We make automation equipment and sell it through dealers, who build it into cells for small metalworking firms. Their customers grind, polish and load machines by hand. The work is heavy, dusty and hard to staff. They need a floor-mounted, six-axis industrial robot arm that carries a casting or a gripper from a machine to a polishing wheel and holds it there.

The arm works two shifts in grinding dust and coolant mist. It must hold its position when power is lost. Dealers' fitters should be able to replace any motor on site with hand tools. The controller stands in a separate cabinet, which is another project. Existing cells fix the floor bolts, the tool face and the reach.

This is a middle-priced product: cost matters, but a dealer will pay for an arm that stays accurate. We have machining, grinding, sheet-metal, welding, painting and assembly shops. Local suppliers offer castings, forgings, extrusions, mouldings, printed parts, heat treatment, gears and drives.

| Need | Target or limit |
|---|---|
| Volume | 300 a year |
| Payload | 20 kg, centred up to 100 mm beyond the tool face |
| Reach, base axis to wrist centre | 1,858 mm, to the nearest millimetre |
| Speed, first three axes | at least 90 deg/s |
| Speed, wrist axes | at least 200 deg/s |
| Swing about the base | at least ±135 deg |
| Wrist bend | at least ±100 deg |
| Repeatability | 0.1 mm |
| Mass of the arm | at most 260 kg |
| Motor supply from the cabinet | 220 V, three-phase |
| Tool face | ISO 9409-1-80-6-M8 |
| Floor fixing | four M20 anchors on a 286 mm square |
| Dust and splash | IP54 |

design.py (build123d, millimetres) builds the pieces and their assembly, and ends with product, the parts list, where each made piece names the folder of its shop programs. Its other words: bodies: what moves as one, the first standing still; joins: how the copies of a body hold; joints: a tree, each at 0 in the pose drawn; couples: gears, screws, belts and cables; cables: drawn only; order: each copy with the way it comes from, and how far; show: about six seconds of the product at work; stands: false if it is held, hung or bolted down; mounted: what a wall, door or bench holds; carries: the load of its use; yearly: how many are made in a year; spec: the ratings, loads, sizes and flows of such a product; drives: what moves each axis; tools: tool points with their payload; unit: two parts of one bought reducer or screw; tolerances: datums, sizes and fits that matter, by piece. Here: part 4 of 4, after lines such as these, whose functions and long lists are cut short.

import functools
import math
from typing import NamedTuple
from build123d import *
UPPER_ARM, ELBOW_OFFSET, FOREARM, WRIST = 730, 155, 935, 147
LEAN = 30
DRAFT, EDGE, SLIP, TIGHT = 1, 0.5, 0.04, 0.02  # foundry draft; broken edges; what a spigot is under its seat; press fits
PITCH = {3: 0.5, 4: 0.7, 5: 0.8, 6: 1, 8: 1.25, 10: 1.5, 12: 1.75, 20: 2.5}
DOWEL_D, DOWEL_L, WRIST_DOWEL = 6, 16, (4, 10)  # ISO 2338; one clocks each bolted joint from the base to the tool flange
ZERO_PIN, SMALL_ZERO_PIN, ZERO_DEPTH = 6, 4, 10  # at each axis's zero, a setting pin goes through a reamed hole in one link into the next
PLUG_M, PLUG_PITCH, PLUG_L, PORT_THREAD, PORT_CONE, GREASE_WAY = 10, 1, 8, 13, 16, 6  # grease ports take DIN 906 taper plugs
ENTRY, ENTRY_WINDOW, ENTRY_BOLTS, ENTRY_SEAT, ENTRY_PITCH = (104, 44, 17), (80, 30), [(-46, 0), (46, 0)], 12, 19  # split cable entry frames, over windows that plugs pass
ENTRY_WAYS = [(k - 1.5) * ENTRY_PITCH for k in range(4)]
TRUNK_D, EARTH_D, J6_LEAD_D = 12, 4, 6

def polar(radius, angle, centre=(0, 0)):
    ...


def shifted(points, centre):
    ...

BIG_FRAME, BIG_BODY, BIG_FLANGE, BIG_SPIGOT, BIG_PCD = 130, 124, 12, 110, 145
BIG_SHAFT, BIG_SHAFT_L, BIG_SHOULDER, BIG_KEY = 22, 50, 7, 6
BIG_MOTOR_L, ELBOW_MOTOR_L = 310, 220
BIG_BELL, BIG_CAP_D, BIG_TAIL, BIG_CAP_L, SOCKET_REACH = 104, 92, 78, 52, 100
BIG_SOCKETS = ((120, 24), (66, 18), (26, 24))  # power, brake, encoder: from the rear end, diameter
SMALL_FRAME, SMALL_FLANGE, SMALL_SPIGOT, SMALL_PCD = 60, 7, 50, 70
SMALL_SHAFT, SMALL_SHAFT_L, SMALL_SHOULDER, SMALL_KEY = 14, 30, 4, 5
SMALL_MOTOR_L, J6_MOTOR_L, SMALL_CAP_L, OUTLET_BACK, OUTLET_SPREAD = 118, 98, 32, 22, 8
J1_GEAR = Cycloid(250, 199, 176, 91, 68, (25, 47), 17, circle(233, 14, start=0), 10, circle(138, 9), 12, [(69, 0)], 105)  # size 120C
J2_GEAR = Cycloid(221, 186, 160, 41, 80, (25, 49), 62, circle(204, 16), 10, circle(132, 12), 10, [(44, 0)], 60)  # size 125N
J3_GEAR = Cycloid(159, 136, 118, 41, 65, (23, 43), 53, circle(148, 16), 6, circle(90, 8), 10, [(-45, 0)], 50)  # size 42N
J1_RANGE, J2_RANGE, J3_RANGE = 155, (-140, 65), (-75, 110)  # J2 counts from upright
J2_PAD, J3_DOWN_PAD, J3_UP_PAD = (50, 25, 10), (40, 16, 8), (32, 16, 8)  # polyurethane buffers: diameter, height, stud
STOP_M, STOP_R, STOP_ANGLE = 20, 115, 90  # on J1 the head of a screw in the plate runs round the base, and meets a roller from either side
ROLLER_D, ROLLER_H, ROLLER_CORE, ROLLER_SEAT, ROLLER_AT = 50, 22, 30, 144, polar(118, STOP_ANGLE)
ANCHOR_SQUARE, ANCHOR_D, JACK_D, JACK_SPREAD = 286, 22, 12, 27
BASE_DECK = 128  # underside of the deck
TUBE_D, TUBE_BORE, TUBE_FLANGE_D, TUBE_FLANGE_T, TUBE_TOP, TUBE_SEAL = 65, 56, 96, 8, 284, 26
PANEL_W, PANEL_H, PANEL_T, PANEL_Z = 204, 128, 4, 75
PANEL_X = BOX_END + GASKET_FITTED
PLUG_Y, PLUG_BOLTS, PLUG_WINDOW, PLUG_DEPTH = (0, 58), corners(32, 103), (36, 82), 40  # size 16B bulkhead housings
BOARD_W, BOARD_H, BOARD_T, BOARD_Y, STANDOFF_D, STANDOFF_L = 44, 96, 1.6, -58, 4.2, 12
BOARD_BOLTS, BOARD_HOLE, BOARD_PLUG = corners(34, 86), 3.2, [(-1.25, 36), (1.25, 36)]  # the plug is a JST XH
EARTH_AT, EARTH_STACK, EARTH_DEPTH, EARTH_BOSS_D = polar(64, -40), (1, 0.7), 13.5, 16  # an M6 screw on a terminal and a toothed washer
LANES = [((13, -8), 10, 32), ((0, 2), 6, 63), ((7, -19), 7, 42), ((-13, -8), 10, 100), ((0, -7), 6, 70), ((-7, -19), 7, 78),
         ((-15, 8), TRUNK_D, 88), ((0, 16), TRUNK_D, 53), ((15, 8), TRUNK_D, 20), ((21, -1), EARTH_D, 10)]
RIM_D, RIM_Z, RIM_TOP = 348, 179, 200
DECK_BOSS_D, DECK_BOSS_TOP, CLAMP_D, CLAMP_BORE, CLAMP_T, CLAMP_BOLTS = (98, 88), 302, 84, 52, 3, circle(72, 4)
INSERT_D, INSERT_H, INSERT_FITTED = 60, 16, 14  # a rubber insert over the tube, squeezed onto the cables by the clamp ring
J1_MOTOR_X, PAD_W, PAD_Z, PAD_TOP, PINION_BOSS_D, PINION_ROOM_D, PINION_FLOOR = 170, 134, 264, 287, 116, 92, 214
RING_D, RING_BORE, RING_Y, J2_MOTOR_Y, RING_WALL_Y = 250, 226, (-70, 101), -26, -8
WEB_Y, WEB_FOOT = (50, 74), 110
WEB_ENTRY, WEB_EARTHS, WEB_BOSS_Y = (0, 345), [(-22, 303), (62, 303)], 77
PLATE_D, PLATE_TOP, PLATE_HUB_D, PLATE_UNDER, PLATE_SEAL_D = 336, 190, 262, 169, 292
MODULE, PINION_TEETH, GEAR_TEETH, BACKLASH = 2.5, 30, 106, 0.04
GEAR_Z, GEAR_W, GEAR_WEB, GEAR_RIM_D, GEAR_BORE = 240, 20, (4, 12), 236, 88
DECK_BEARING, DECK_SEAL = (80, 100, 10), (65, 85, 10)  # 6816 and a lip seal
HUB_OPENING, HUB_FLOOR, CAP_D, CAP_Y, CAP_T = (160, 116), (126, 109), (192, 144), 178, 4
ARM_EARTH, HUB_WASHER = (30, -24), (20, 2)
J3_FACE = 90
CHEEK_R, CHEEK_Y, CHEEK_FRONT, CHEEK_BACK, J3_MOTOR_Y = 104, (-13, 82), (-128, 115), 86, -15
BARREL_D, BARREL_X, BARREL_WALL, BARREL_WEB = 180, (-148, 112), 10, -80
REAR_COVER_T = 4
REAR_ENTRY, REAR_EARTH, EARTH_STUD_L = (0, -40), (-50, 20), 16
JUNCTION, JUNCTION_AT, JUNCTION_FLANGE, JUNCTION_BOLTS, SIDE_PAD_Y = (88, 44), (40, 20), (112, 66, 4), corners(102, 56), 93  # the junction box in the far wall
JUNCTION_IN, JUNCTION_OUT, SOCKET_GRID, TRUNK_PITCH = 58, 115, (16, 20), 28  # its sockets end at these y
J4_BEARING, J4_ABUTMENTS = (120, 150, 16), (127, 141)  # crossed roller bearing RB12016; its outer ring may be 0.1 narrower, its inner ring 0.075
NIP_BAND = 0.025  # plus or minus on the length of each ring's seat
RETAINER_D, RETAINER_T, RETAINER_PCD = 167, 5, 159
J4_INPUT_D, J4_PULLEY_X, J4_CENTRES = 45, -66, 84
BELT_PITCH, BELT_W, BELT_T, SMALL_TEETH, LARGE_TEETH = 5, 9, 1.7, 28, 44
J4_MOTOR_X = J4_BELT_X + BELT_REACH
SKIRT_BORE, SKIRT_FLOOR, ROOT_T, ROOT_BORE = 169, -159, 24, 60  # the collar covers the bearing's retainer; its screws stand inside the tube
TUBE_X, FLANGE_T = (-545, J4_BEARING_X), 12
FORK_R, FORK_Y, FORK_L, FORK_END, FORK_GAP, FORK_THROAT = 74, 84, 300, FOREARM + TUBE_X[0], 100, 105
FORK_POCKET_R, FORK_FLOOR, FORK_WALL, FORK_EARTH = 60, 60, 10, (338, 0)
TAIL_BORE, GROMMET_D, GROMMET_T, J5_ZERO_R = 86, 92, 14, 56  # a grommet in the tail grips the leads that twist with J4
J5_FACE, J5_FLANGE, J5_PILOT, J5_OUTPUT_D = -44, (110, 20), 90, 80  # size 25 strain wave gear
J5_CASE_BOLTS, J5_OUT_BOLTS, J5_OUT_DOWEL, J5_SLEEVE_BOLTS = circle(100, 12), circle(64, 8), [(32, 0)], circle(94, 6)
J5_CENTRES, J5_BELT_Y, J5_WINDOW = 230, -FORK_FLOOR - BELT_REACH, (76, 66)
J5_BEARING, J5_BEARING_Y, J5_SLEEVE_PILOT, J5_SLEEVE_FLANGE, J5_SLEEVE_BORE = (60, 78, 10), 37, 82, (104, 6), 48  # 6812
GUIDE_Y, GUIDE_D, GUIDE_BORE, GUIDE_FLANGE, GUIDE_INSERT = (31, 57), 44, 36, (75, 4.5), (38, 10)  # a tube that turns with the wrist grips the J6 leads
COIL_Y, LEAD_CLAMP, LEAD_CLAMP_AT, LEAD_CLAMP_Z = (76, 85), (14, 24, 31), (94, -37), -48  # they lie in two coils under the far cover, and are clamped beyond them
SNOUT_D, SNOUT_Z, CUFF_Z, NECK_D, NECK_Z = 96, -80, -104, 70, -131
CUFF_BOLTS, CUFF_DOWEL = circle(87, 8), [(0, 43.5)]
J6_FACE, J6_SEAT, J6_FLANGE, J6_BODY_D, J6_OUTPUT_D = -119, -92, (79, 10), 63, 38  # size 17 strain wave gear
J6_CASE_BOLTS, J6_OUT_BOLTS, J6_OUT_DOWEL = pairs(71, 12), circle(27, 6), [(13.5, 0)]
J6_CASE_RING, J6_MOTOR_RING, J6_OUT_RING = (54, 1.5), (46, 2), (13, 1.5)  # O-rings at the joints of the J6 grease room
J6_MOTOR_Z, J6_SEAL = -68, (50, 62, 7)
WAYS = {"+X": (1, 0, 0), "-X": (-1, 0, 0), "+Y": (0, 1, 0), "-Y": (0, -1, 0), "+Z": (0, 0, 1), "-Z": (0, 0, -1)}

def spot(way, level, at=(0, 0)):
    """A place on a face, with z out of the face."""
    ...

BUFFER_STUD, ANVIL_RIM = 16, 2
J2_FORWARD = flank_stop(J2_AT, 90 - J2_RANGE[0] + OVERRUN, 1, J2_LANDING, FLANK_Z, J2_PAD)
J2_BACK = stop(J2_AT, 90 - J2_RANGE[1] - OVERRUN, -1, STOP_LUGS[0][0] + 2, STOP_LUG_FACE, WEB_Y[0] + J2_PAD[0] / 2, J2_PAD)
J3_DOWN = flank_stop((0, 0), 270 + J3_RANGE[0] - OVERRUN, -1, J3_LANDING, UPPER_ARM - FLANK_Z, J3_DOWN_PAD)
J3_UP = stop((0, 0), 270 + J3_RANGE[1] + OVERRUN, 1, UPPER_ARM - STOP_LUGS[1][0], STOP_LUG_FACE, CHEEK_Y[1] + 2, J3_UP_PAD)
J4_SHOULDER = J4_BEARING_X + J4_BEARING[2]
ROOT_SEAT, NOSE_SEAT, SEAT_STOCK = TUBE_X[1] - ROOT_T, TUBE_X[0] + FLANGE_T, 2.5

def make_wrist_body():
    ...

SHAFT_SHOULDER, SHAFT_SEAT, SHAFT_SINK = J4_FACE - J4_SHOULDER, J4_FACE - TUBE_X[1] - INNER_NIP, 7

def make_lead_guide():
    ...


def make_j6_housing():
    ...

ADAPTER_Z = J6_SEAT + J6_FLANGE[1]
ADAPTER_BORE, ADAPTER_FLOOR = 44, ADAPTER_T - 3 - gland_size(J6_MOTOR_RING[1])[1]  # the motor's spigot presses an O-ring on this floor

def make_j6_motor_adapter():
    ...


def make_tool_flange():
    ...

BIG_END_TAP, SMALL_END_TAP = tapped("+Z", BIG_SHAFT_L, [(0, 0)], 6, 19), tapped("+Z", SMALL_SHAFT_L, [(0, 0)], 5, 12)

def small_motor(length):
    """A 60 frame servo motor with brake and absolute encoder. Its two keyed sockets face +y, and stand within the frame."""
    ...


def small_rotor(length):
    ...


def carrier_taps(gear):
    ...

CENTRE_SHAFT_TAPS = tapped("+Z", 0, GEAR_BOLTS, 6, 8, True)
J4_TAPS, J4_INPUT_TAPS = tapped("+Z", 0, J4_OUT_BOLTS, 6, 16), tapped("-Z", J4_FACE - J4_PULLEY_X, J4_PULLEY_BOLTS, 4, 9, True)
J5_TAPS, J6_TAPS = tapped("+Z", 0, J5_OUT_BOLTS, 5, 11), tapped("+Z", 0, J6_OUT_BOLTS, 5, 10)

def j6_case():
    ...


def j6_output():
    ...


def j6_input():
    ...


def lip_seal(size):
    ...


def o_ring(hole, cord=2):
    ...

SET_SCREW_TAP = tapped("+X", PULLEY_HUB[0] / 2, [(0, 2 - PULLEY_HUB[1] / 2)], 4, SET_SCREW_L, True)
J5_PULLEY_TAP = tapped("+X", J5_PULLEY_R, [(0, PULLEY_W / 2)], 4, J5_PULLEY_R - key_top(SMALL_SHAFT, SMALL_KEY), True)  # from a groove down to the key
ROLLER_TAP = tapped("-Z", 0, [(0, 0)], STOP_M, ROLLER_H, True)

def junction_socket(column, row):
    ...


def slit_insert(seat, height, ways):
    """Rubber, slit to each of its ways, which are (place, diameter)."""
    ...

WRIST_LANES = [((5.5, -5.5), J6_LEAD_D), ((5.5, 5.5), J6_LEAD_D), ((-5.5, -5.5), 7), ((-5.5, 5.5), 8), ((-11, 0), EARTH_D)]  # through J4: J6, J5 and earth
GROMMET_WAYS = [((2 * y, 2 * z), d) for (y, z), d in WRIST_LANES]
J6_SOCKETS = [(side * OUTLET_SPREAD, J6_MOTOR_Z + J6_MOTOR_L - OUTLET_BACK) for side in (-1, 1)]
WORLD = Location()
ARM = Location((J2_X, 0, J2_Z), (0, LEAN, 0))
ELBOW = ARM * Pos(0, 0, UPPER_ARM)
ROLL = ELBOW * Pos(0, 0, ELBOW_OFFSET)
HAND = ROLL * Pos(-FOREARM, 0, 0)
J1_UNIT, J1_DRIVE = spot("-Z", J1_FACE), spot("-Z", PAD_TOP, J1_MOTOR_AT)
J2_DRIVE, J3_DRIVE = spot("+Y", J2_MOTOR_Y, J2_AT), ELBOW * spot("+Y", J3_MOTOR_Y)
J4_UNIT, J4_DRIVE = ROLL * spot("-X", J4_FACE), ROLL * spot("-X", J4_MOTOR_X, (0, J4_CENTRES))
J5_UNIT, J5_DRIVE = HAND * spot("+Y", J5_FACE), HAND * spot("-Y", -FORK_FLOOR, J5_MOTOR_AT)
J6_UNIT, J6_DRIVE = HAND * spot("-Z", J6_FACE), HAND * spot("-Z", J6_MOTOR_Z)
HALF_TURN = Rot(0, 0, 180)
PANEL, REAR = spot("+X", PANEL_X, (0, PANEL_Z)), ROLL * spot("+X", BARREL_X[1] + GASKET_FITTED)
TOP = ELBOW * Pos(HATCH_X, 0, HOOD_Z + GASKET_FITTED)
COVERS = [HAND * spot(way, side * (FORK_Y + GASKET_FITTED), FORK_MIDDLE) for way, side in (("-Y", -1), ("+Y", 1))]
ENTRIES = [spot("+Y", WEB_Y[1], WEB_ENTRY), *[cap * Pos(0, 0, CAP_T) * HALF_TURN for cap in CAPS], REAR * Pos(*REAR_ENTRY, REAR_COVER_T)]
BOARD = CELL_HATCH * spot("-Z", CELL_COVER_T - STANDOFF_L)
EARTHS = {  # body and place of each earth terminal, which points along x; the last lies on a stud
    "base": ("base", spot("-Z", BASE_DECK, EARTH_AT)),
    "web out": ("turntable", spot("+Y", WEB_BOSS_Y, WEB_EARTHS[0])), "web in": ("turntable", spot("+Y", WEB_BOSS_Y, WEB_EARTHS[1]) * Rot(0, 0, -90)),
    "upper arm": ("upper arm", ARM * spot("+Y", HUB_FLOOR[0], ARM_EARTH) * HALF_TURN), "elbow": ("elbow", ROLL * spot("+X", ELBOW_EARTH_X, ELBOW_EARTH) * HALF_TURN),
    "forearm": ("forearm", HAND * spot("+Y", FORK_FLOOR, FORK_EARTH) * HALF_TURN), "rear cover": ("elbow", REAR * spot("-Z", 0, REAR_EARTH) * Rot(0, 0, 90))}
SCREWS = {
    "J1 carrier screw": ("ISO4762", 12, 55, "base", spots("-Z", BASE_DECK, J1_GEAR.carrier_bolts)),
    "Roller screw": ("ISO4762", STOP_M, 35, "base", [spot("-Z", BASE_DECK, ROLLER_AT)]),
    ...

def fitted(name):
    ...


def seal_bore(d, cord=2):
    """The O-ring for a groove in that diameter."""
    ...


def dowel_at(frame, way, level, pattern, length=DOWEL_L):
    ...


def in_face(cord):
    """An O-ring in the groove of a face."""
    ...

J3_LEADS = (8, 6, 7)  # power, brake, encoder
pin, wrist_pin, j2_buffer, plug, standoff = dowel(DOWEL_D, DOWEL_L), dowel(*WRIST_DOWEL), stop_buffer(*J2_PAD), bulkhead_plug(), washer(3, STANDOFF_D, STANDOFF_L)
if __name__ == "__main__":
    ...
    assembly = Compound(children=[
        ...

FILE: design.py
        *fitted("J5 plate screw"),  # J5 plate screw
        *fitted("J5 pulley screw"),  # J5 pulley screw
        *fitted("Lead clamp screw"),  # Lead clamp screw
        *fitted("Side cover screw"),  # Side cover screw
        # wrist and J6
        HAND * make_wrist_body(),  # Wrist body-1
        dowel_at(HAND, "-Y", J5_FACE, J5_OUT_DOWEL, WRIST_DOWEL[1]) * wrist_pin,  # Wrist dowel-1
        dowel_at(HAND, "-Z", SNOUT_Z, CUFF_DOWEL, WRIST_DOWEL[1]) * wrist_pin,  # Wrist dowel-2
        dowel_at(HAND, "-Z", J6_FACE, J6_OUT_DOWEL, WRIST_DOWEL[1]) * wrist_pin,  # Wrist dowel-3
        HAND * spot("+Y", GUIDE_Y[0]) * make_lead_guide(),  # Lead guide-1
        HAND * spot("-Y", GUIDE_Y[1]) * slit_insert(*GUIDE_INSERT, [(place, J6_LEAD_D) for place in J6_SOCKETS]),  # Guide grommet-1
        HAND * Pos(0, 0, SNOUT_Z) * make_j6_housing(),  # J6 housing-1
        HAND * spot("-Z", NECK_Z + J6_SEAL[2]) * lip_seal(J6_SEAL),  # J6 seal-1
        J6_UNIT * j6_case(),  # J6 gear case-1
        J6_UNIT * j6_output(),  # J6 gear output-1
        J6_UNIT * j6_input(),  # J6 gear input-1
        HAND * Pos(0, 0, ADAPTER_Z) * make_j6_motor_adapter(),  # J6 motor adapter-1
        HAND * Pos(0, 0, ADAPTER_Z) * in_face(J6_CASE_RING[1]) * o_ring(*J6_CASE_RING),  # J6 case O-ring-1
        HAND * spot("-Z", ADAPTER_Z + ADAPTER_FLOOR) * in_face(J6_MOTOR_RING[1]) * o_ring(*J6_MOTOR_RING),  # J6 motor O-ring-1
        J6_UNIT * in_face(J6_OUT_RING[1]) * o_ring(*J6_OUT_RING),  # J6 output O-ring-1
        J6_DRIVE * HALF_TURN * small_motor(J6_MOTOR_L),  # J6 motor-1
        J6_DRIVE * small_rotor(J6_MOTOR_L),  # J6 motor rotor-1
        HAND * Pos(0, 0, -WRIST) * make_tool_flange(),  # Tool flange-1
        *fitted("J5 output screw"),  # J5 output screw
        *fitted("Wrist plug"),  # Wrist plug
        *fitted("Cuff screw"),  # Cuff screw
        *fitted("J6 case screw"),  # J6 case screw
        *fitted("J6 motor screw"),  # J6 motor screw
        *fitted("J6 input screw"),  # J6 input screw
        *fitted("Tool flange screw"),  # Tool flange screw
        *fitted("Flange plug"),  # Flange plug
    ])


# ================================================================ the product
def at(frame, xyz=(0, 0, 0)):
    return [round(v, 3) for v in (frame * Pos(*xyz)).position]


def toward(frame, way):
    return [round(v, 6) for v in (frame * Pos(*WAYS[way])).position - frame.position]


def all_of(*names):
    return [f"{name}-{k + 1}" for name in names for k in range(len(SCREWS[name][4]))]


def numbered(name, *numbers):
    return [f"{name}-{k}" for k in numbers]


def one_each(*names):
    return [f"{name}-1" for name in names]


def made(material, finish):
    return {"material": material, "finish": finish}


def bought(name, finish, grams, *taps, material="steel", stud=None):
    """stud: diameter, pitch and length of its own male thread."""
    threads = [{"male": False, "d": t.d, "pitch": t.pitch, "from": at(place), "to": at(place, (0, 0, -t.depth))} for t in taps for place in t.places]
    if stud:
        threads.append({"male": True, "d": stud[0], "pitch": stud[1], "from": [0, 0, 0], "to": [0, 0, -stud[2]]})
    return {"bought": name, "finish": finish, "material": material, "grams": grams, **({"threads": threads} if threads else {})}


def bought_screw(standard, m, length):
    if standard == "DIN906":
        return bought(f"taper plug DIN 906 M{m}x{PLUG_PITCH}", "zinc steel", 4, stud=(m, PLUG_PITCH, length))
    if standard == "DIN6900":
        return bought(f"socket cap screw M{m} x {length}, class 12.9, with captive hardened washer, DIN 6900", "blackened steel", 36, stud=(m, PITCH[m], length - HUB_WASHER[1]))
    return {"bought": f"{standard} M{m}x{length}", **({"finish": "zinc steel"} if standard == "ISO7380" else {})}


def bought_buffer(d, height, m, grams):
    return bought(f"polyurethane buffer {d} x {height}, 90 Shore A, on a steel plate with an M{m} stud", "ivory plastic", grams, material="polyurethane", stud=(m, PITCH[m], BUFFER_STUD))


def nitrile_ring(hole, cord=2):
    return {"bought": f"ORING {hole}x{cord}", "material": "rubber NBR", "finish": "black rubber"}


WHITE, BLUE, BLACK = "#f1f1f1 paint", "#2d6cc0 paint", "#1c1c1e paint"
IRON, ALLOY, BAR, SHEET = "ductile iron", "aluminium A356", "aluminium 6061-T6", "aluminium 5052-H32"  # the foundry treats the A356 castings to T6 before they are machined
MADE = {
    "Base": made(IRON, WHITE), "Turntable": made(IRON, WHITE),
    **{name: made(ALLOY, WHITE) for name in ("Upper arm", "Elbow housing", "Forearm tube", "Wrist fork", "Wrist body")},
    **{name: made(BAR, "aluminium") for name in ("J4 shaft", "Lead guide", "J6 motor adapter")},
    **{name: made(SHEET, WHITE) for name in ("Shoulder cap", "Elbow cap", "Top cover", "Rear cover")},
    **{name: made("steel C45", "blackened steel") for name in ("Cable tube", "J1 plate", "Pinion washer", "J5 sleeve")},
    **{name: made("rubber NBR", "light grey rubber") for name in ("Panel gasket", "Cell gasket", "Top gasket", "Rear gasket", "Side gasket")},
    **{name: made("mild steel S235", WHITE) for name in ("Connector panel", "Cell cover")},
    **{name: made("mild steel S235", "zinc steel") for name in ("Motor plate", "Clamp ring", "Bearing retainer")},
    "Side cover": made(BAR, BLUE), "J6 housing": made(BAR, WHITE), "Tool flange": made("alloy steel 42CrMo4", "blackened steel"), "Cable sleeve": made("PA6", "ivory plastic"),
    "Battery board": made("FR4", "green plastic"),
}
FITTINGS = "with shaft oil seal, keyed sockets, 24 V brake and 23-bit absolute encoder that also reports the winding's temperature"
LARGE_MOTOR = f"AC servo motor, 130 frame, 220 V 3 kW, 9.8 N m at 3000 rpm, 4500 rpm at most, {FITTINGS}"
ELBOW_MOTOR = f"AC servo motor, 130 frame, 220 V 1.5 kW, 4.9 N m at 3000 rpm, 4500 rpm at most, {FITTINGS}"
WRIST_MOTOR = f"AC servo motor, 60 frame, 220 V 400 W, 1.27 N m at 3000 rpm, 6000 rpm at most, {FITTINGS}"
J6_MOTOR = f"AC servo motor, 60 frame, 220 V 200 W, 0.64 N m at 3000 rpm, 6000 rpm at most, {FITTINGS}"
RATIO = {"J1": 36.75, "J2": 145.61, "J3": 126, "J4": 50, "J5": 100, "J6": 80}
UNIT = {joint: f"{kind}, ratio {RATIO[joint]}" for joint, kind in {
    "J1": "hollow cycloidal reducer RV-120C with centre shaft", "J2": "cycloidal reducer RV-125N with input gear", "J3": "cycloidal reducer RV-42N with input gear",
    "J4": "hollow strain wave gear without output bearing, size 32", "J5": "strain wave gear unit with input shaft, size 25", "J6": "strain wave gear unit, size 17"}.items()}
BOUGHT = {
    "Large motor": bought(LARGE_MOTOR, BLACK, 11800), "Large motor rotor": bought(LARGE_MOTOR, "steel", 4200, BIG_END_TAP),
    "Elbow motor": bought(ELBOW_MOTOR, BLACK, 6600), "Elbow motor rotor": bought(ELBOW_MOTOR, "steel", 2400, BIG_END_TAP),
    "Wrist motor": bought(WRIST_MOTOR, BLACK, 1250), "Wrist motor rotor": bought(WRIST_MOTOR, "steel", 350, SMALL_END_TAP),
    "J6 motor": bought(J6_MOTOR, BLACK, 900), "J6 motor rotor": bought(J6_MOTOR, "steel", 250, SMALL_END_TAP),
    "J1 reducer case": bought(UNIT["J1"], "steel", 5600), "J1 reducer carrier": bought(UNIT["J1"], "steel", 10300, carrier_taps(J1_GEAR)), "J1 reducer input": bought(UNIT["J1"], "steel", 1600, CENTRE_SHAFT_TAPS),
    "Centre gear": bought(f"spur gear, module {MODULE}, {GEAR_TEETH} teeth, case-hardened and ground, the reducer supplier's centre gear", "steel", 3500),

    "J1 pinion": bought(f"spur gear, module {MODULE}, {PINION_TEETH} teeth, case-hardened and ground, bore {BIG_SHAFT} with keyway", "steel", 930),
    "J2 reducer case": bought(UNIT["J2"], "steel", 4900), "J2 reducer carrier": bought(UNIT["J2"], "steel", 9000, carrier_taps(J2_GEAR)), "J2 reducer input": bought(UNIT["J2"], "steel", 600),
    "J3 reducer case": bought(UNIT["J3"], "steel", 1850), "J3 reducer carrier": bought(UNIT["J3"], "steel", 4450, carrier_taps(J3_GEAR)), "J3 reducer input": bought(UNIT["J3"], "steel", 550),
    "J4 gear case": bought(UNIT["J4"], "steel", 1500), "J4 gear output": bought(UNIT["J4"], "steel", 1100, J4_TAPS), "J4 gear input": bought(UNIT["J4"], "steel", 540, J4_INPUT_TAPS),
    "J5 gear case": bought(UNIT["J5"], "steel", 950), "J5 gear output": bought(UNIT["J5"], "steel", 550, J5_TAPS), "J5 gear input": bought(UNIT["J5"], "steel", 250),
    "J6 gear case": bought(UNIT["J6"], "steel", 420), "J6 gear output": bought(UNIT["J6"], "steel", 180, J6_TAPS), "J6 gear input": bought(UNIT["J6"], "steel", 80),
    **{f"{place} bearing {ring} ring": bought(f"{kind}, {size[0]} x {size[1]} x {size[2]}", "steel", grams * share)
       for place, kind, size, grams in (("Deck", "ball bearing 6816-2RS", DECK_BEARING, 150), ("J4", "crossed roller bearing RB12016UU", J4_BEARING, 720), ("J5", "ball bearing 6812-2RS", J5_BEARING, 105))
       for ring, share in (("inner", 0.4), ("outer", 0.6))},
    "Deck seal": bought("radial shaft seal DIN 3760 65 x 85 x 10", "black rubber", 30, material="rubber NBR"),
    "J6 seal": bought("radial shaft seal DIN 3760 50 x 62 x 7", "black rubber", 10, material="rubber NBR"),
    "Motor pulley": bought(f"timing pulley HTD {SMALL_TEETH}-5M-9, two flanges, hub, bore {SMALL_SHAFT} with keyway", "aluminium", 70, SET_SCREW_TAP, material="aluminium"),
    "J4 pulley": bought(f"timing pulley HTD {LARGE_TEETH}-5M-9, one flange, bore {J4_INPUT_D}, four holes", "aluminium", 70, material="aluminium"),
    "J5 pulley": bought(f"timing pulley HTD {SMALL_TEETH}-5M-9, two flanges, bore {SMALL_SHAFT} with keyway", "aluminium", 45, J5_PULLEY_TAP, material="aluminium"),
    "J4 belt": bought("timing belt HTD 350-5M-9", "black rubber", 12, material="rubber CR"),
    "J5 belt": bought("timing belt HTD 600-5M-9", "black rubber", 20, material="rubber CR"),
    "Stop roller": bought(f"polyurethane stop roller {ROLLER_D} x {ROLLER_H}, 90 Shore A, on a steel core {ROLLER_CORE} tapped M{STOP_M}", "ivory plastic", 100, ROLLER_TAP, material="polyurethane"),
    "J2 buffer": bought_buffer(*J2_PAD, 110), "J3 lower buffer": bought_buffer(*J3_DOWN_PAD, 50), "J3 upper buffer": bought_buffer(*J3_UP_PAD, 35),
    **{name: bought(f"split cable entry frame with slit grommets and strain relief for cables of {sizes} mm", "light grey plastic", 70, material="PA6")
       for name, sizes in (("Trunk entry", "12, 12, 12 and 4"), ("Elbow entry", "12, 12 and 12"), ("Lead entry", "8, 6 and 7"))},
    "Power connector": bought("bulkhead connector size 16B with cable clamp, modular, 400 V, 9 poles of 40 A, 24 of 10 A and PE", "grey paint", 260, material="aluminium"),
    "Signal connector": bought("bulkhead connector size 16B with cable clamp, 40 poles, 250 V 10 A", "grey paint", 240, material="aluminium"),
    "Junction box": bought("sealed junction box, 400 V 25 A, three keyed trunk sockets outside, nine keyed lead sockets and earth terminals inside", "light grey plastic", 260, material="PA6 V0"),
    "Earth terminal": bought("crimp ring terminal M6, 4 mm2", "tin", 2, material="copper"),
    "Toothed washer": bought("toothed lock washer DIN 6798 A 6.4", "zinc steel", 0.4),
    "Harness clamp": bought(f"slit multi-hole gland insert {INSERT_D} x {INSERT_H}, ten ways", "black rubber", 44, material="rubber NBR"),
    "Tail grommet": bought(f"slit multi-hole grommet {GROMMET_D} x {GROMMET_T}, five ways", "black rubber", 110, material="rubber NBR"),
    "Guide grommet": bought(f"slit multi-hole grommet {GUIDE_INSERT[0]} x {GUIDE_INSERT[1]}, two ways", "black rubber", 13, material="rubber NBR"),
    "Zero plug": bought(f"push-in blanking plug for a hole of {SMALL_ZERO_PIN} mm", "black rubber", 0.2, material="rubber NBR"),
    "Lead clamp": bought(f"stacking cable clamp for two cables of {J6_LEAD_D} mm", "black plastic", 10, material="PA6"),
    "Standoff": {"bought": f"STANDOFF M3x{STANDOFF_L}"}, "Earth stud": {"bought": f"STUD M6x{EARTH_STUD_L}"}, "Earth nut": {"bought": "ISO4032 M6"},
    "Dowel": {"bought": f"ISO2338 {DOWEL_D}x{DOWEL_L}"}, "Wrist dowel": {"bought": f"ISO2338 {WRIST_DOWEL[0]}x{WRIST_DOWEL[1]}"},
    "Tube O-ring": nitrile_ring(seal_bore(TUBE_D)), "Plate O-ring": nitrile_ring(PLATE_SEAL_D, 3), "Motor O-ring": nitrile_ring(seal_bore(BIG_SPIGOT)),
    **{f"J{k + 1} case O-ring": nitrile_ring(seal_bore(gear.pilot_d)) for k, gear in enumerate((J1_GEAR, J2_GEAR, J3_GEAR))},
    **{f"J{k + 1} carrier O-ring": nitrile_ring(gear.face_seal_d) for k, gear in enumerate((J1_GEAR, J2_GEAR, J3_GEAR))},
    "J6 case O-ring": nitrile_ring(*J6_CASE_RING), "J6 motor O-ring": nitrile_ring(*J6_MOTOR_RING), "J6 output O-ring": nitrile_ring(*J6_OUT_RING),
    **{name: bought_screw(*row[:3]) for name, row in SCREWS.items()},
}

BODIES = {
    "base": one_each("Base"),
    "turntable": one_each("Turntable", "J1 plate", "J1 reducer case", "J1 case O-ring", "Plate O-ring", "Deck bearing outer ring", "Deck seal", "J2 reducer case", "J2 case O-ring", "Harness clamp", "Clamp ring", "Trunk entry")
    + [f"{name}-{k}" for name in ("Large motor", "Motor O-ring", "J2 buffer", "Entry screw") for k in (1, 2)] + ["Dowel-6"],
    "J1 input": one_each("J1 reducer input", "Centre gear", "Deck bearing inner ring"),
    "J1 rotor": one_each("Large motor rotor", "J1 pinion", "Pinion washer"),
    "J2 rotor": ["Large motor rotor-2", "J2 reducer input-1"],
    "upper arm": one_each("Upper arm", "J2 reducer carrier", "J3 reducer carrier", "J2 carrier O-ring", "J3 carrier O-ring", "Shoulder cap", "Elbow cap", "Elbow entry")
    + ["Trunk entry-2"] + numbered("Dowel", 2, 3) + numbered("Entry screw", 3, 4, 5, 6),
    "elbow": one_each("Elbow housing", "J3 reducer case", "J3 case O-ring", "Elbow motor", "J3 lower buffer", "J3 upper buffer", "J4 gear case", "J4 bearing outer ring", "Bearing retainer", "Motor plate", "Wrist motor", "J4 belt",
                      "Top gasket", "Top cover", "Rear gasket", "Rear cover", "Earth stud", "Earth nut", "Lead entry", "Junction box") + ["Motor O-ring-3"] + numbered("Entry screw", 7, 8),
    "J3 rotor": one_each("Elbow motor rotor", "J3 reducer input"),
    "J4 input": one_each("J4 gear input", "J4 pulley"),
    "J4 rotor": one_each("Wrist motor rotor", "Motor pulley", "Pulley set screw"),
    "forearm": one_each("Forearm tube", "J4 shaft", "J4 gear output", "J4 bearing inner ring", "Cable sleeve", "Wrist fork", "J5 gear case", "J5 belt", "J5 sleeve", "J5 bearing inner ring", "Tail grommet", "Lead clamp", "Zero plug")
    + ["Motor plate-2", "Wrist motor-2"] + numbered("Dowel", 4, 5, 7) + numbered("Side gasket", 1, 2) + numbered("Side cover", 1, 2),
    "J5 input": one_each("J5 gear input", "J5 pulley"),
    "J5 rotor": ["Wrist motor rotor-2", "Motor pulley-2", "Pulley set screw-2"],
    "wrist": one_each("Wrist body", "J5 gear output", "J5 bearing outer ring", "Lead guide", "Guide grommet", "J6 housing", "J6 seal", "J6 gear case", "J6 case O-ring", "J6 motor O-ring", "J6 motor adapter", "J6 motor")
    + numbered("Wrist dowel", 1, 2),
    "J6 rotor": one_each("J6 motor rotor", "J6 gear input"),
    "flange": one_each("Tool flange", "J6 gear output", "J6 output O-ring") + ["Wrist dowel-3"],
}
for body, copies in BODIES.items():
    copies += all_of(*(name for name, row in SCREWS.items() if row[3] == body))
EARTH_PARTS = ("Earth terminal", "Toothed washer")
for k, (body, _) in enumerate(EARTHS.values(), 1):
    BODIES[body] += [f"{name}-{k}" for name in EARTH_PARTS] + [f"Earth screw-{k}"] * (k < len(EARTHS))


def hinge(name, fixed, moves, frame, way, limits=None):
    return {"name": name, "type": "hinge", "on": fixed, "moves": moves, "at": at(frame), "axis": toward(frame, way), **({"range": limits} if limits else {})}


def put(copies, frame=WORLD, way=None, travel=60):
    return {"put": copies if isinstance(copies, list) else [copies], **({"from": toward(frame, way), "travel": travel} if way else {})}


def drive_in(name, *which):
    """Screws go in along their own axis."""
    _, _, length, _, places = SCREWS[name]
    which = which or range(1, len(places) + 1)
    return put(numbered(name, *which), places[which[0] - 1], "+Z", length + 2)


def drive_beside_tube(name):
    """Screws that stand beside the forearm tube are laid in from the side; a long ball-ended bit reaches them past the collar."""
    _, _, length, _, places = SCREWS[name]
    local = [(ROLL.inverse() * place).position for place in places]
    outward = [Vector(at(ROLL, (0, p.Y, p.Z))) - Vector(at(ROLL)) for p in local]
    return [{"put": [f"{name}-{k + 1}"], "path": [[v * (length + 10) for v in toward(place, "+Z")], [round(v, 3) for v in out]]} for k, (place, out) in enumerate(zip(places, outward))]


def plug_up(name):
    return [drive_in(name, k + 1) for k in range(len(SCREWS[name][4]))]


def unit(joint):
    return one_each(*(name for name, piece in BOUGHT.items() if piece["bought"] == UNIT[joint]))


def rings(place):
    return one_each(f"{place} bearing inner ring", f"{place} bearing outer ring")


def earth(where, travel=30):
    k, place = list(EARTHS).index(where) + 1, EARTHS[where][1]
    return [put(f"{name}-{k}", place, "+Z", travel) for name in EARTH_PARTS] + [drive_in("Earth screw", k) if k < len(EARTHS) else put("Earth nut-1", place, "+Z", travel)]


def entry(copy, n):
    return [put(copy, ENTRIES[n], "+Z", 10), drive_in("Entry screw", 2 * n + 1, 2 * n + 2)]


def belt_motor(n, joint, drive):
    """A 400 W motor with its pulley, on its slotted plate."""
    return [put([f"Wrist motor-{n}", f"Wrist motor rotor-{n}"]), put(f"Motor pulley-{n}", drive, "+Z", 30), drive_in("Pulley set screw", n), put(f"Motor plate-{n}", drive, "+Z", 40), drive_in(f"{joint} motor screw")]


def geared_motor(joint, motor, n):
    """The reducer's input gear is keyed and screwed to the motor on the bench."""
    return {"group": f"{joint} motor", "steps": [
        put([f"{motor}-{n}", f"{motor} rotor-{n}"]), put(f"Motor O-ring-{joint[1]}", WORLD, "+Y", 60), put(f"{joint} reducer input-1", WORLD, "+Y", 50), drive_in(f"{joint} input screw")]}


def belt_on(joint):
    """It is laid over the flanges while its motor stands slack in the slots."""
    return {"put": [f"{joint} belt-1"], "in_place": "threaded"}


ORDER = [
    put("Base-1"), put("Stop roller-1", WORLD, "+Z", 30), drive_in("Roller screw"), *plug_up("Base grease plug"),
    {"group": "turntable", "steps": [
        put("Turntable-1"), put("Deck seal-1", WORLD, "-Z", 120),
        {"group": "J1 reducer", "steps": [
            put(unit("J1")), put("Dowel-1", WORLD, "-Z", 20), put("J1 case O-ring-1", WORLD, "-Z", 30), put("J1 carrier O-ring-1", WORLD, "-Z", 10), put("J1 plate-1", WORLD, "-Z", 40), drive_in("J1 case screw"), drive_in("Stop screw"),
            put("Dowel-6", WORLD, "+Z", 20), put("Plate O-ring-1", WORLD, "+Z", 100), put("Centre gear-1", WORLD, "+Z", 40), drive_in("Centre gear screw"), put(rings("Deck"), WORLD, "+Z", 20)]},
        put("@J1 reducer", WORLD, "-Z", 110), drive_in("Rim screw")]},
    put("@turntable", WORLD, "+Z", 40), drive_in("J1 carrier screw"),
    {"group": "cable tube", "steps": [put("Cable tube-1"), put("Tube O-ring-1", WORLD, "+Z", 160)]},
    put("@cable tube", WORLD, "-Z", 300), drive_in("Cable tube screw"), *earth("base", 150), *earth("web in"), *earth("web out"),
    {"group": "J1 motor", "steps": [
        put(one_each("Large motor", "Large motor rotor")), put("Motor O-ring-1", WORLD, "-Z", 60), put("J1 pinion-1", WORLD, "-Z", 50), put("Pinion washer-1", WORLD, "-Z", 10), drive_in("Pinion screw")]},
    put("@J1 motor", WORLD, "+Z", 70), drive_in("J1 motor screw"),
    {"group": "J2 reducer", "steps": [put(one_each("J2 reducer case", "J2 reducer carrier")), put("Dowel-2", WORLD, "+Y", 20), put("J2 case O-ring-1", WORLD, "-Y", 70), put("J2 carrier O-ring-1", WORLD, "+Y", 10)]},
    put("@J2 reducer", WORLD, "+Y", 130), drive_in("J2 case screw"),
    geared_motor("J2", "Large motor", 2), put("@J2 motor", WORLD, "-Y", 170), drive_in("J2 motor screw"),
    *plug_up("Turntable grease plug"), put("J2 buffer-1", J2_FORWARD.seat, "+Z", 20), put("J2 buffer-2", J2_BACK.seat, "+Z", 20),
    {"group": "upper arm", "steps": [put("Upper arm-1"), *plug_up("Drain plug")]},
    put("@upper arm", WORLD, "+Y", 80), drive_in("J2 carrier screw"), *earth("upper arm", 50),
    {"group": "elbow", "steps": [
        put("Elbow housing-1"), put("J3 lower buffer-1", ELBOW * J3_DOWN.seat, "+Z", 20), put("J3 upper buffer-1", ELBOW * J3_UP.seat, "+Z", 20),
        {"group": "J3 reducer", "steps": [put(one_each("J3 reducer case", "J3 reducer carrier")), put("Dowel-3", WORLD, "+Y", 20), put("J3 case O-ring-1", WORLD, "-Y", 60), put("J3 carrier O-ring-1", WORLD, "+Y", 10)]},
        put("@J3 reducer", WORLD, "+Y", 110), drive_in("J3 case screw"),
        geared_motor("J3", "Elbow motor", 1), put("@J3 motor", WORLD, "-Y", 180), drive_in("J3 motor screw"), *plug_up("Elbow grease plug"),
        {"group": "J4 gear", "steps": [put(unit("J4")), put("J4 pulley-1", ROLL, "+X", 20), drive_in("J4 pulley screw")]},
        put("@J4 gear", ROLL, "-X", 110), drive_in("J4 case screw"), put("Dowel-7", ROLL, "-X", 35),
        {"group": "J4 shaft", "steps": [
            put("J4 shaft-1"), put(rings("J4"), ROLL, "-X", 30), put("Dowel-4", ROLL, "-X", 20), put("Cable sleeve-1", ROLL, "-X", 120), drive_in("Cable sleeve screw")]},
        put("@J4 shaft", ROLL, "-X", 115), drive_in("J4 output screw"), put("Bearing retainer-1", ROLL, "-X", 20), drive_in("Retainer screw"),
        {"group": "J4 motor", "steps": [*belt_motor(1, "J4", J4_DRIVE), belt_on("J4")]}, put("@J4 motor", ROLL, "+X", 190), drive_in("J4 plate screw"), *earth("elbow"),
        put("Junction box-1", WORLD, "+Y", 40), drive_in("Junction box screw")]},
    put("@elbow", WORLD, "-Y", 100), drive_in("J3 carrier screw"),
    put("Forearm tube-1", ROLL, "-X", 30), drive_in("Root screw"),
    {"group": "wrist", "steps": [
        put("Wrist fork-1"), put("Dowel-5", HAND, "+X", 20),
        {"group": "wrist body", "steps": [put("Wrist body-1"), put("Wrist dowel-1", HAND, "-Y", 15), put("Wrist dowel-2", HAND, "-Z", 15), *plug_up("Wrist plug")]},
        put("@wrist body", HAND, "-X", 150),
        {"group": "J5 gear", "steps": [put(unit("J5")), put("J5 pulley-1", HAND, "-Y", 20), drive_in("J5 pulley screw")]},
        put("@J5 gear", HAND, "-Y", 50), drive_in("J5 case screw"), drive_in("J5 output screw"), put("Lead guide-1", HAND, "+Y", 60),
        {"group": "J5 sleeve", "steps": [put("J5 sleeve-1"), put(rings("J5"), HAND, "-Y", 20)]},
        put("@J5 sleeve", HAND, "+Y", 50), drive_in("J5 sleeve screw"),
        {"group": "J5 motor", "steps": belt_motor(2, "J5", J5_DRIVE)}, put("@J5 motor", HAND, "-Y", 150), belt_on("J5"), drive_in("J5 plate screw"), *earth("forearm"),
        {"group": "J6 drive", "steps": [
            put("J6 housing-1"), put("J6 seal-1", HAND, "-Z", 15),
            {"group": "J6 gear", "steps": [put(one_each("J6 gear case", "J6 gear output")), put("Wrist dowel-3", HAND, "-Z", 15)]},
            put("@J6 gear", HAND, "+Z", 50), put("J6 case O-ring-1", HAND, "+Z", 10),
            put("J6 motor adapter-1", HAND, "+Z", 15), drive_in("J6 case screw"), put("J6 motor O-ring-1", HAND, "+Z", 10),
            {"group": "J6 motor", "steps": [put(one_each("J6 motor", "J6 motor rotor")), put("J6 gear input-1", HAND, "-Z", 30), drive_in("J6 input screw")]},
            put("@J6 motor", HAND, "+Z", 45), drive_in("J6 motor screw")]},
        put("@J6 drive", HAND, "-Z", 120), drive_in("Cuff screw"), put("J6 output O-ring-1", HAND, "-Z", 20),
        put("Tool flange-1", HAND, "-Z", 30), drive_in("Tool flange screw"), *plug_up("Flange plug"),
        # the wrist's leads are plugged into their motors here, through the guide and the far pocket
        put("Guide grommet-1", HAND, "+Y", 30), put("Lead clamp-1", HAND, "+Y", 30), drive_in("Lead clamp screw"), put("Zero plug-1", HAND, "+Y", 40), put("Tail grommet-1", HAND, "+X", 25)]},
    put("@wrist", ROLL, "-X", 20), *drive_beside_tube("Nose screw"),
    *[step for n, cover in enumerate(COVERS) for step in (put(f"Side gasket-{n + 1}", cover, "+Z", 20), put(f"Side cover-{n + 1}", cover, "+Z", 20), drive_in("Side cover screw", *range(8 * n + 1, 8 * n + 9)))],
    # the tested harness is laid in here: its plugs pass the tube and the windows, and the slit insert and the split frames close round it
    put("Harness clamp-1", WORLD, "+Z", 20), put("Clamp ring-1", WORLD, "+Z", 20), drive_in("Clamp screw"), *entry("Trunk entry-1", 0),
    put(one_each("Shoulder cap", "Elbow cap"), WORLD, "+Y", 10), drive_in("Cap screw"), *entry("Trunk entry-2", 1), *entry("Elbow entry-1", 2),
    {"group": "rear cover", "steps": [put("Rear cover-1"), put("Earth stud-1", REAR, "+Z", 20), *earth("rear cover", 20)]},
    put("Rear gasket-1", REAR, "+Z", 10), put("@rear cover", REAR, "+Z", 30), drive_in("Rear cover screw"), *entry("Lead entry-1", 3),
    put("Top gasket-1", TOP, "+Z", 10), put("Top cover-1", TOP, "+Z", 10), drive_in("Top cover screw"),
    {"group": "panel", "steps": [put("Connector panel-1"), put(one_each("Power connector", "Signal connector"), PANEL, "+Z", 45), drive_in("Plug screw")]},
    put("Panel gasket-1", PANEL, "+Z", 10), put("@panel", PANEL, "+Z", 45), drive_in("Panel screw"),
    {"group": "cell cover", "steps": [put("Cell cover-1"), put(numbered("Standoff", 1, 2, 3, 4), PANEL, "+Z", 20), put("Battery board-1", PANEL, "-Z", 30), drive_in("Board screw")]},
    put("Cell gasket-1", PANEL, "+Z", 10), put("@cell cover", PANEL, "+Z", 45), drive_in("Cell cover screw"),
]


# ---------------------------------------------------------------- harness
def cable(d, *legs, finish="black rubber"):
    """legs: (body, frame, corners...). Each corner is rounded to a little over three diameters."""
    stops = [(body, Vector(at(frame, xyz))) for body, frame, *way in legs for xyz in way]
    heading = [(b - a).normalized() for (_, a), (_, b) in zip(stops, stops[1:])]
    through = [(*stops[0], heading[0])]
    for (body, corner), before, after in zip(stops[1:], heading, heading[1:]):
        cut = BEND * d * math.tan(math.radians(before.get_angle(after)) / 2)
        through += [(body, corner - before * cut, before), (body, corner + after * cut, after)] if cut > 1 else [(body, corner, after)]
    through.append((*stops[-1], heading[-1]))
    return {"d": d, "finish": finish, "through": [[body, [round(v, 1) for v in place], [round(v, 3) for v in way]] for body, place, way in through]}


BEND = 3.2
PLUG_BACK = PANEL_X + PANEL_T - PLUG_DEPTH
BASE_LOOP, LOOP_START, LOOP_END = [(70, 100), (-30, 120), (-105, 78)], 125, -112  # the slack in the base lies round its wall: power on the near side, signals on the far side
# where each cable of LANES leaves its connector: which connector, and the place on it
OUTLETS = [(0, -9, 43), (0, -9, 62), (1, -6, 60), (0, -9, 101), (0, -9, 72), (1, -6, 78), (0, 7, 88), (0, 7, 55), (1, 8, 44), (0, 9, 39)]
COIL_R, COIL_START = (44, 57), ((24, 0), (44, 47))  # radius and angle of its first corners


def up_the_tube(k):
    """From a connector on the panel, round the base and up the cable tube, to the clamp on the turntable."""
    (lane, _, z), (plug, y, high) = LANES[k], OUTLETS[k]
    y, side = PLUG_Y[plug] + y, 1 if plug else -1
    return (("base", WORLD, (PLUG_BACK, y, high), (PLUG_BACK - 15, y, high), (LOOP_START, y, z), *[(a, side * b, z) for a, b in BASE_LOOP], (LOOP_END, lane[1], z), (*lane, z), (*lane, BASE_DECK + 12)),
            ("turntable", WORLD, (*lane, DECK_BOSS_TOP - INSERT_FITTED)))


def big_socket(length, k, out=0):
    return 0, SOCKET_REACH + out, BIG_SOCKETS[k][0] - length


def j1_lead(k, rise):
    lane, d, _ = LANES[k]
    x, out = J1_MOTOR_X - 24 - 13 * k, 34 + 11 * k
    return cable(d, *up_the_tube(k), ("turntable", WORLD, (*lane, rise), (x - 22, -SOCKET_REACH + 12, rise), (x, -SOCKET_REACH - out, rise + 70)),
                 ("turntable", J1_DRIVE, big_socket(BIG_MOTOR_L, k, out), big_socket(BIG_MOTOR_L, k)))


def j2_lead(k, rise):
    lane, d, _ = LANES[3 + k]
    return cable(d, *up_the_tube(3 + k), ("turntable", WORLD, (*lane, rise)), ("turntable", J2_DRIVE, big_socket(BIG_MOTOR_L, k, BEND * d + 4), big_socket(BIG_MOTOR_L, k)))


def through_web(k):
    """The trunks and the earth wire leave the turntable by its entry frame."""
    return *up_the_tube(6 + k), ("turntable", WORLD, (*LANES[6 + k][0], WEB_ENTRY[1]), (ENTRY_WAYS[k], WEB_Y[1] - 6, WEB_ENTRY[1]))


def trunk(k):
    """A loop outside each hub takes the turn of J2 and of J3."""
    x, loop, inside = ENTRY_WAYS[k], CAP_Y + 61 + 14 * k, CAP_Y - 33
    socket = JUNCTION_AT[0] + (1 - k) * TRUNK_PITCH
    return cable(TRUNK_D, *through_web(k), ("turntable", WORLD, (x, loop, WEB_ENTRY[1])),
                 ("upper arm", ARM, (-x, loop, 0), (-x, inside, 0), (-x, inside, UPPER_ARM), (-x, CAP_Y + 87, UPPER_ARM)),
                 ("elbow", ROLL, (socket, CAP_Y + 87, JUNCTION_AT[1]), (socket, JUNCTION_OUT, JUNCTION_AT[1])))


def from_box(column, row, y, off=(0, 0)):
    """From a socket inside the junction box, straight across the housing to y."""
    x, z = shifted(shifted([junction_socket(column, row)], JUNCTION_AT), off)[0]
    return "elbow", ROLL, (x, JUNCTION_IN, z), (x, y, z)


def j3_lead(k):
    y, z = ENTRY_WAYS[k], REAR_ENTRY[1]
    out = BARREL_X[1] + REAR_COVER_T + ENTRY[2] + 33 + 9 * k
    return cable(J3_LEADS[k], from_box(2 + k, 0, y), ("elbow", ROLL, (60 + 10 * k, y, z), (out, y, z)),
                 ("elbow", J3_DRIVE * Rot(0, 0, -90), big_socket(ELBOW_MOTOR_L, k, 30 + 10 * k), big_socket(ELBOW_MOTOR_L, k)))


def j4_lead(k, d):
    x, y, z = J4_MOTOR_X + SMALL_MOTOR_L - OUTLET_BACK, -54 - 14 * k, J4_CENTRES + (2 * k - 1) * OUTLET_SPREAD
    return cable(d, from_box(3 + k, 1, y), ("elbow", ROLL, (x, y, z), (x, 1 - SMALL_FRAME / 2, z)))


def through_j4(k):
    """From the cable sleeve's mouth to the grommet in the fork's tail."""
    lane, way = WRIST_LANES[k][0], GROMMET_WAYS[k][0]
    return ("elbow", ROLL, (J4_PULLEY_X + 32, *lane)), ("forearm", ROLL, (ROOT_SEAT, *lane), (TUBE_X[0] + 30, *way)), ("forearm", HAND, (FORK_END - 40, *way))


def j5_lead(row):
    (y, _), d = WRIST_LANES[2 + row]
    socket = SMALL_MOTOR_L - OUTLET_BACK - FORK_FLOOR, (2 * row - 1) * OUTLET_SPREAD
    return cable(d, from_box(1, row, y), *through_j4(2 + row), ("forearm", HAND, (FORK_L - 22, *socket), (J5_CENTRES + SMALL_FRAME / 2 - 1, *socket)))


def j6_lead(row):
    """It comes in through the lead clamp, and winds inward to the guide; J5 turns the coil tighter."""
    y, side, (x, z) = COIL_Y[row], 2 * row - 1, J6_SOCKETS[row]
    start = round(math.degrees(math.atan2(z, x))) + 180
    angles = range(start + 90, 631, 45)
    turns = [polar(r, start + a) for r, a in COIL_START] + [polar(COIL_R[0] + (COIL_R[1] - COIL_R[0]) * k / (len(angles) - 1), a) for k, a in enumerate(angles)]
    coil = [(a, y, b) for a, b in turns[::-1]]
    return cable(J6_LEAD_D, from_box(0, row, WRIST_LANES[row][0][0]), *through_j4(row),
                 ("forearm", HAND, (FORK_L - 4, 30, side * 32), (FORK_L - 20, y, side * 36), (FORK_L / 2, y, LEAD_CLAMP_Z), (FORK_POCKET_R - 20, y, LEAD_CLAMP_Z), *coil[:3]),
                 ("wrist", HAND, *coil[3:], (x, y, z), (x, SMALL_FRAME / 2 - 1, z)))


def terminal_tail(where, lead):
    """Into a ring terminal; lead is the last straight."""
    return *EARTHS[where], (19 + lead, 0, 2.5), (19, 0, 2.5)


def earth_wire(*legs):
    return cable(EARTH_D, *legs, finish="green rubber")


def cell_lead(pad, colour):
    """Its slack lets the cell cover be drawn right out."""
    x, y = pad
    inward, top = LOOP_START + 20 + 2 * x, PANEL_Z + 36 + x
    return cable(2, ("base", BOARD, (x, y, BOARD_T), (x, y, 30)),
                 ("base", WORLD, (inward, BOARD_Y + x, PANEL_Z - y), (inward, BOARD_Y + x, top), (inward, PLUG_Y[1] - 2 * x, top), (PLUG_BACK, PLUG_Y[1] - 2 * x, top)), finish=f"{colour} rubber")


# The cabinet, which is left out, holds the mains breaker, the six amplifiers, the fused 24 V supply and the two-channel stop circuit, which cuts the amplifiers and drops the brakes.
# All moving cable is screened robot cable for 360 degrees of twist a metre. J1 twists 0.8 m of it by 155 degrees, J2 and J3 0.4 m by about 100, and J4 0.5 m by 180.
# Rail                source                    carries                                         cable
# 220 V, 3 phases     amplifiers 1 and 2        J1, J2 motors, 13 A rated, 39 A peak each       40 A poles; own 4 x 2.5 mm2 lead, d 10
# 220 V, 3 phases     amplifier 3               J3 motor, 7 A rated, 21 A peak                  40 A poles; trunk 1 (3 x 1.5 mm2, earth 4 mm2, brake pair), junction box, lead d 8
# 220 V, 3 phases     amplifiers 4 to 6         J4, J5 2.8 A (8.4 peak), J6 1.6 A (4.8 peak)    10 A poles; trunk 2 (9 x 0.75 mm2, three brake pairs), junction box, leads d 8, and d 6 to J6
# 24 V, 4 A           brake outputs 1 to 6      0.9 A on J1 to J3, 0.3 A on J4 to J6            10 A poles; own leads d 6 on J1 to J3, in the motor lead on J4 to J6
# 5 V, 1.2 A          encoder inputs 1 to 6     six encoders and motor temperatures, RS-485     signal connector; own leads d 7 on J1, J2; trunk 3 (12 pairs), junction box, leads d 7, and d 6 to J6
# 3.6 V, 0.3 mA       cell on the battery board the encoders' turn counters                     two leads d 2 to the signal connector, then a pair in each encoder lead
# earth               power connector           five links, the rear cover, each motor's frame  wires d 4: connector to base and turntable, turntable to upper arm, junction box to elbow, fork and cover
# The wrist body is earthed through the J6 motor's lead and frame.
CABLES = [
    j1_lead(0, 338), j1_lead(1, 366), j1_lead(2, 380), j2_lead(0, 340), j2_lead(1, 364), j2_lead(2, 344),
    trunk(0), trunk(1), trunk(2), j3_lead(0), j3_lead(1), j3_lead(2), j4_lead(0, 7), j4_lead(1, 8), j5_lead(0), j5_lead(1), j6_lead(0), j6_lead(1),
    earth_wire(("base", WORLD, (PLUG_BACK, 5, 110), (180, 5, 110), (160, -20, 118), (110, EARTH_AT[1], 113)), terminal_tail("base", 4)),
    earth_wire(*through_web(3), ("turntable", WORLD, (ENTRY_WAYS[3], 108, WEB_ENTRY[1]), (WEB_EARTHS[1][0], 108, WEB_ENTRY[1])), terminal_tail("web in", 23)),
    earth_wire((*EARTHS["web out"], (19, 0, 2.5), (60, 0, 2.5)), ("turntable", WORLD, (38, CAP_Y + 102, WEB_EARTHS[0][1])),
               ("upper arm", ARM, (-ENTRY_WAYS[3], CAP_Y + 102, 0), (-ENTRY_WAYS[3], HUB_FLOOR[0] + 24, 0)), terminal_tail("upper arm", 26)),
    earth_wire(from_box(2, 1, 42, (0, 3)), terminal_tail("elbow", 16)),
    earth_wire(from_box(2, 1, -20, (-2.6, -1.5)), *through_j4(4), ("forearm", HAND, (FORK_L + 2, 10, 0)), terminal_tail("forearm", 19)),
    earth_wire(from_box(2, 1, -45, (2.6, -1.5)), ("elbow", ROLL, (-30, -45, 0), (-30, -45, -45)), terminal_tail("rear cover", 40)),
    *[cell_lead(pad, colour) for pad, colour in zip(BOARD_PLUG, ("red", "black"))],
]

product = {
    "name": "Six-axis industrial robot arm, 20 kg",
    "yearly": 300,
    "pieces": {**{name: {"folder": name.lower().replace(" ", "_"), **piece} for name, piece in MADE.items()}, **BOUGHT},
    "bodies": BODIES,

    "joins": [[a, b, "press"] for a, b in (
        *zip(numbered("Dowel", *range(1, 7)), one_each("J1 reducer carrier", "J2 reducer carrier", "J3 reducer carrier", "J4 shaft", "Wrist fork", "J1 plate")),
        *zip(numbered("Wrist dowel", 1, 2, 3), one_each("Wrist body", "Wrist body", "J6 gear output")),
        ("Deck bearing inner ring-1", "J1 reducer input-1"), ("J5 bearing inner ring-1", "J5 sleeve-1"),  # the outer rings slide, as the gears locate these shafts
        ("J4 bearing inner ring-1", "J4 shaft-1"), ("Deck seal-1", "Turntable-1"), ("J6 seal-1", "J6 housing-1"), ("Lead guide-1", "Wrist body-1"),
        ("Harness clamp-1", "Turntable-1"), ("Tail grommet-1", "Wrist fork-1"), ("Zero plug-1", "Wrist fork-1"), ("Guide grommet-1", "Lead guide-1"), ("Earth stud-1", "Rear cover-1"),
        *((f"Standoff-{k}", "Cell cover-1") for k in (1, 2, 3, 4)))],
    # The ranges are the controller's. Buffered hard stops stand beyond both ends of J1, J2 and J3.
    "joints": [
        hinge("J1", "base", "turntable", Pos(0, 0, RIM_Z), "+Z", [-J1_RANGE, J1_RANGE]),
        hinge("J2", "turntable", "upper arm", ARM * Pos(0, RING_Y[1], 0), "+Y", [end - LEAN for end in J2_RANGE]),
        hinge("J3", "upper arm", "elbow", ELBOW * Pos(0, CHEEK_Y[1], 0), "+Y", list(J3_RANGE)),
        hinge("J4", "elbow", "forearm", J4_UNIT, "+Z", [-180, 180]),
        hinge("J5", "forearm", "wrist", HAND, "+Y", [90 - 115, 90 + 115]),
        hinge("J6", "wrist", "flange", J6_UNIT, "+Z", [-360, 360]),
        hinge("J1 input", "turntable", "J1 input", Pos(0, 0, GEAR_Z), "+Z"), hinge("J1 rotor", "turntable", "J1 rotor", J1_DRIVE, "-Z"),
        hinge("J2 rotor", "turntable", "J2 rotor", J2_DRIVE, "+Z"), hinge("J3 rotor", "elbow", "J3 rotor", J3_DRIVE, "+Z"),
        hinge("J4 input", "elbow", "J4 input", J4_UNIT, "+Z"), hinge("J4 rotor", "elbow", "J4 rotor", J4_DRIVE, "+Z"),
        hinge("J5 input", "forearm", "J5 input", J5_UNIT, "+Z"), hinge("J5 rotor", "forearm", "J5 rotor", J5_DRIVE, "-Z"),
        hinge("J6 rotor", "wrist", "J6 rotor", J6_DRIVE, "+Z"),
    ],
    "couples": [
        {"follows": "J1 input", "drive": "J1", "ratio": -RATIO["J1"], "between": ["J1 reducer input-1", "J1 reducer carrier-1"], "unit": True},
        {"follows": "J1 rotor", "drive": "J1 input", "ratio": -GEAR_TEETH / PINION_TEETH, "between": ["J1 pinion-1", "Centre gear-1"]},
        {"follows": "J2 rotor", "drive": "J2", "ratio": RATIO["J2"], "between": ["J2 reducer input-1", "J2 reducer carrier-1"], "unit": True},
        {"follows": "J3 rotor", "drive": "J3", "ratio": -RATIO["J3"], "between": ["J3 reducer input-1", "J3 reducer carrier-1"], "unit": True},
        {"follows": "J4 input", "drive": "J4", "ratio": -RATIO["J4"], "between": ["J4 gear input-1", "J4 gear output-1"], "unit": True},
        {"follows": "J4 rotor", "drive": "J4 input", "between": ["Motor pulley-1", "J4 pulley-1"], "belt": "J4 belt-1"},
        {"follows": "J5 input", "drive": "J5", "ratio": -RATIO["J5"], "between": ["J5 gear input-1", "J5 gear output-1"], "unit": True},
        {"follows": "J5 rotor", "drive": "J5 input", "between": ["Motor pulley-2", "J5 pulley-1"], "belt": "J5 belt-1"},
        {"follows": "J6 rotor", "drive": "J6", "ratio": -RATIO["J6"], "between": ["J6 gear input-1", "J6 gear output-1"], "unit": True},
    ],
    # rated and peak: at most the lower of the reducer's rating and motor torque x ratio x 0.8 (0.7 through a strain wave gear)
    # The J5 gear's rating holds the payload up to 170 mm beyond the flange.
    "drives": [{"joint": joint, "by": [f"{motor}-{n}", f"{motor} rotor-{n}"], "rated": rated, "peak": peak, "speed": speed, "brake": True} for joint, motor, n, rated, peak, speed in (
        ("J1", "Large motor", 1, 980, 2450, 110), ("J2", "Large motor", 2, 1140, 3060, 140), ("J3", "Elbow motor", 1, 412, 1029, 134),
        ("J4", "Wrist motor", 1, 70, 210, 270), ("J5", "Wrist motor", 2, 67, 157, 240), ("J6", "J6 motor", 1, 29, 56, 375))],
    "tools": [{"on": "Tool flange-1", "at": at(HAND, (0, 0, -WRIST)), "payload_kg": 20}],
    "carries": [{"on": ["Tool flange-1"], "newtons": 200}],
    "cables": CABLES,
    "order": ORDER,
    "tolerances": {"J4 shaft": {"datums": [[J4_BEARING[0] / 2 + 2, 0, SHAFT_SHOULDER], [(J4_BEARING[0] + TIGHT) / 2, 0, SHAFT_SEAT / 2]],
                                "features": [{"at": [ROOT_BORE / 2 + 3, 0, SHAFT_SEAT], "place": NIP_BAND}]},
                   "Elbow housing": {"datums": [[BARREL_X[0], RETAINER_PCD / 2, ELBOW_OFFSET], [J4_SHOULDER - J4_BEARING[2] / 2, J4_BEARING[1] / 2, ELBOW_OFFSET], [J3_GEAR.pilot_d / 2, J3_FACE - J3_GEAR.seal_depth, 0]],
                                     "features": [{"at": [J4_SHOULDER, J4_BEARING[1] / 2 - 1, ELBOW_OFFSET], "place": NIP_BAND}]}},
    "show": [
        {"move": {"J1": -50, "J2": -65, "J3": 5, "J5": 30}, "seconds": 1.3},
        {"move": {"J2": -35, "J3": 15, "J5": 20, "J6": 90}, "seconds": 0.7},
        {"move": {"J1": 110, "J2": -45, "J3": 0, "J4": 90, "J5": 130}, "seconds": 1.6},
        {"move": {"J4": -90, "J5": 50, "J6": -280}, "seconds": 1.2},
        {"move": {"J1": 0, "J2": 0, "J3": 0, "J4": 0, "J5": 0, "J6": 0}, "seconds": 1.4},
    ],
    "stands": False,
    "mounted": ["Base-1"],  # on a steel plate, which closes the base's open underside
    "spec": {"grams": 230000, "volts": 220, "mates": [["Tool flange-1", "PCD 80"], ["Base-1", f"holes {ANCHOR_SQUARE}"]]},
}
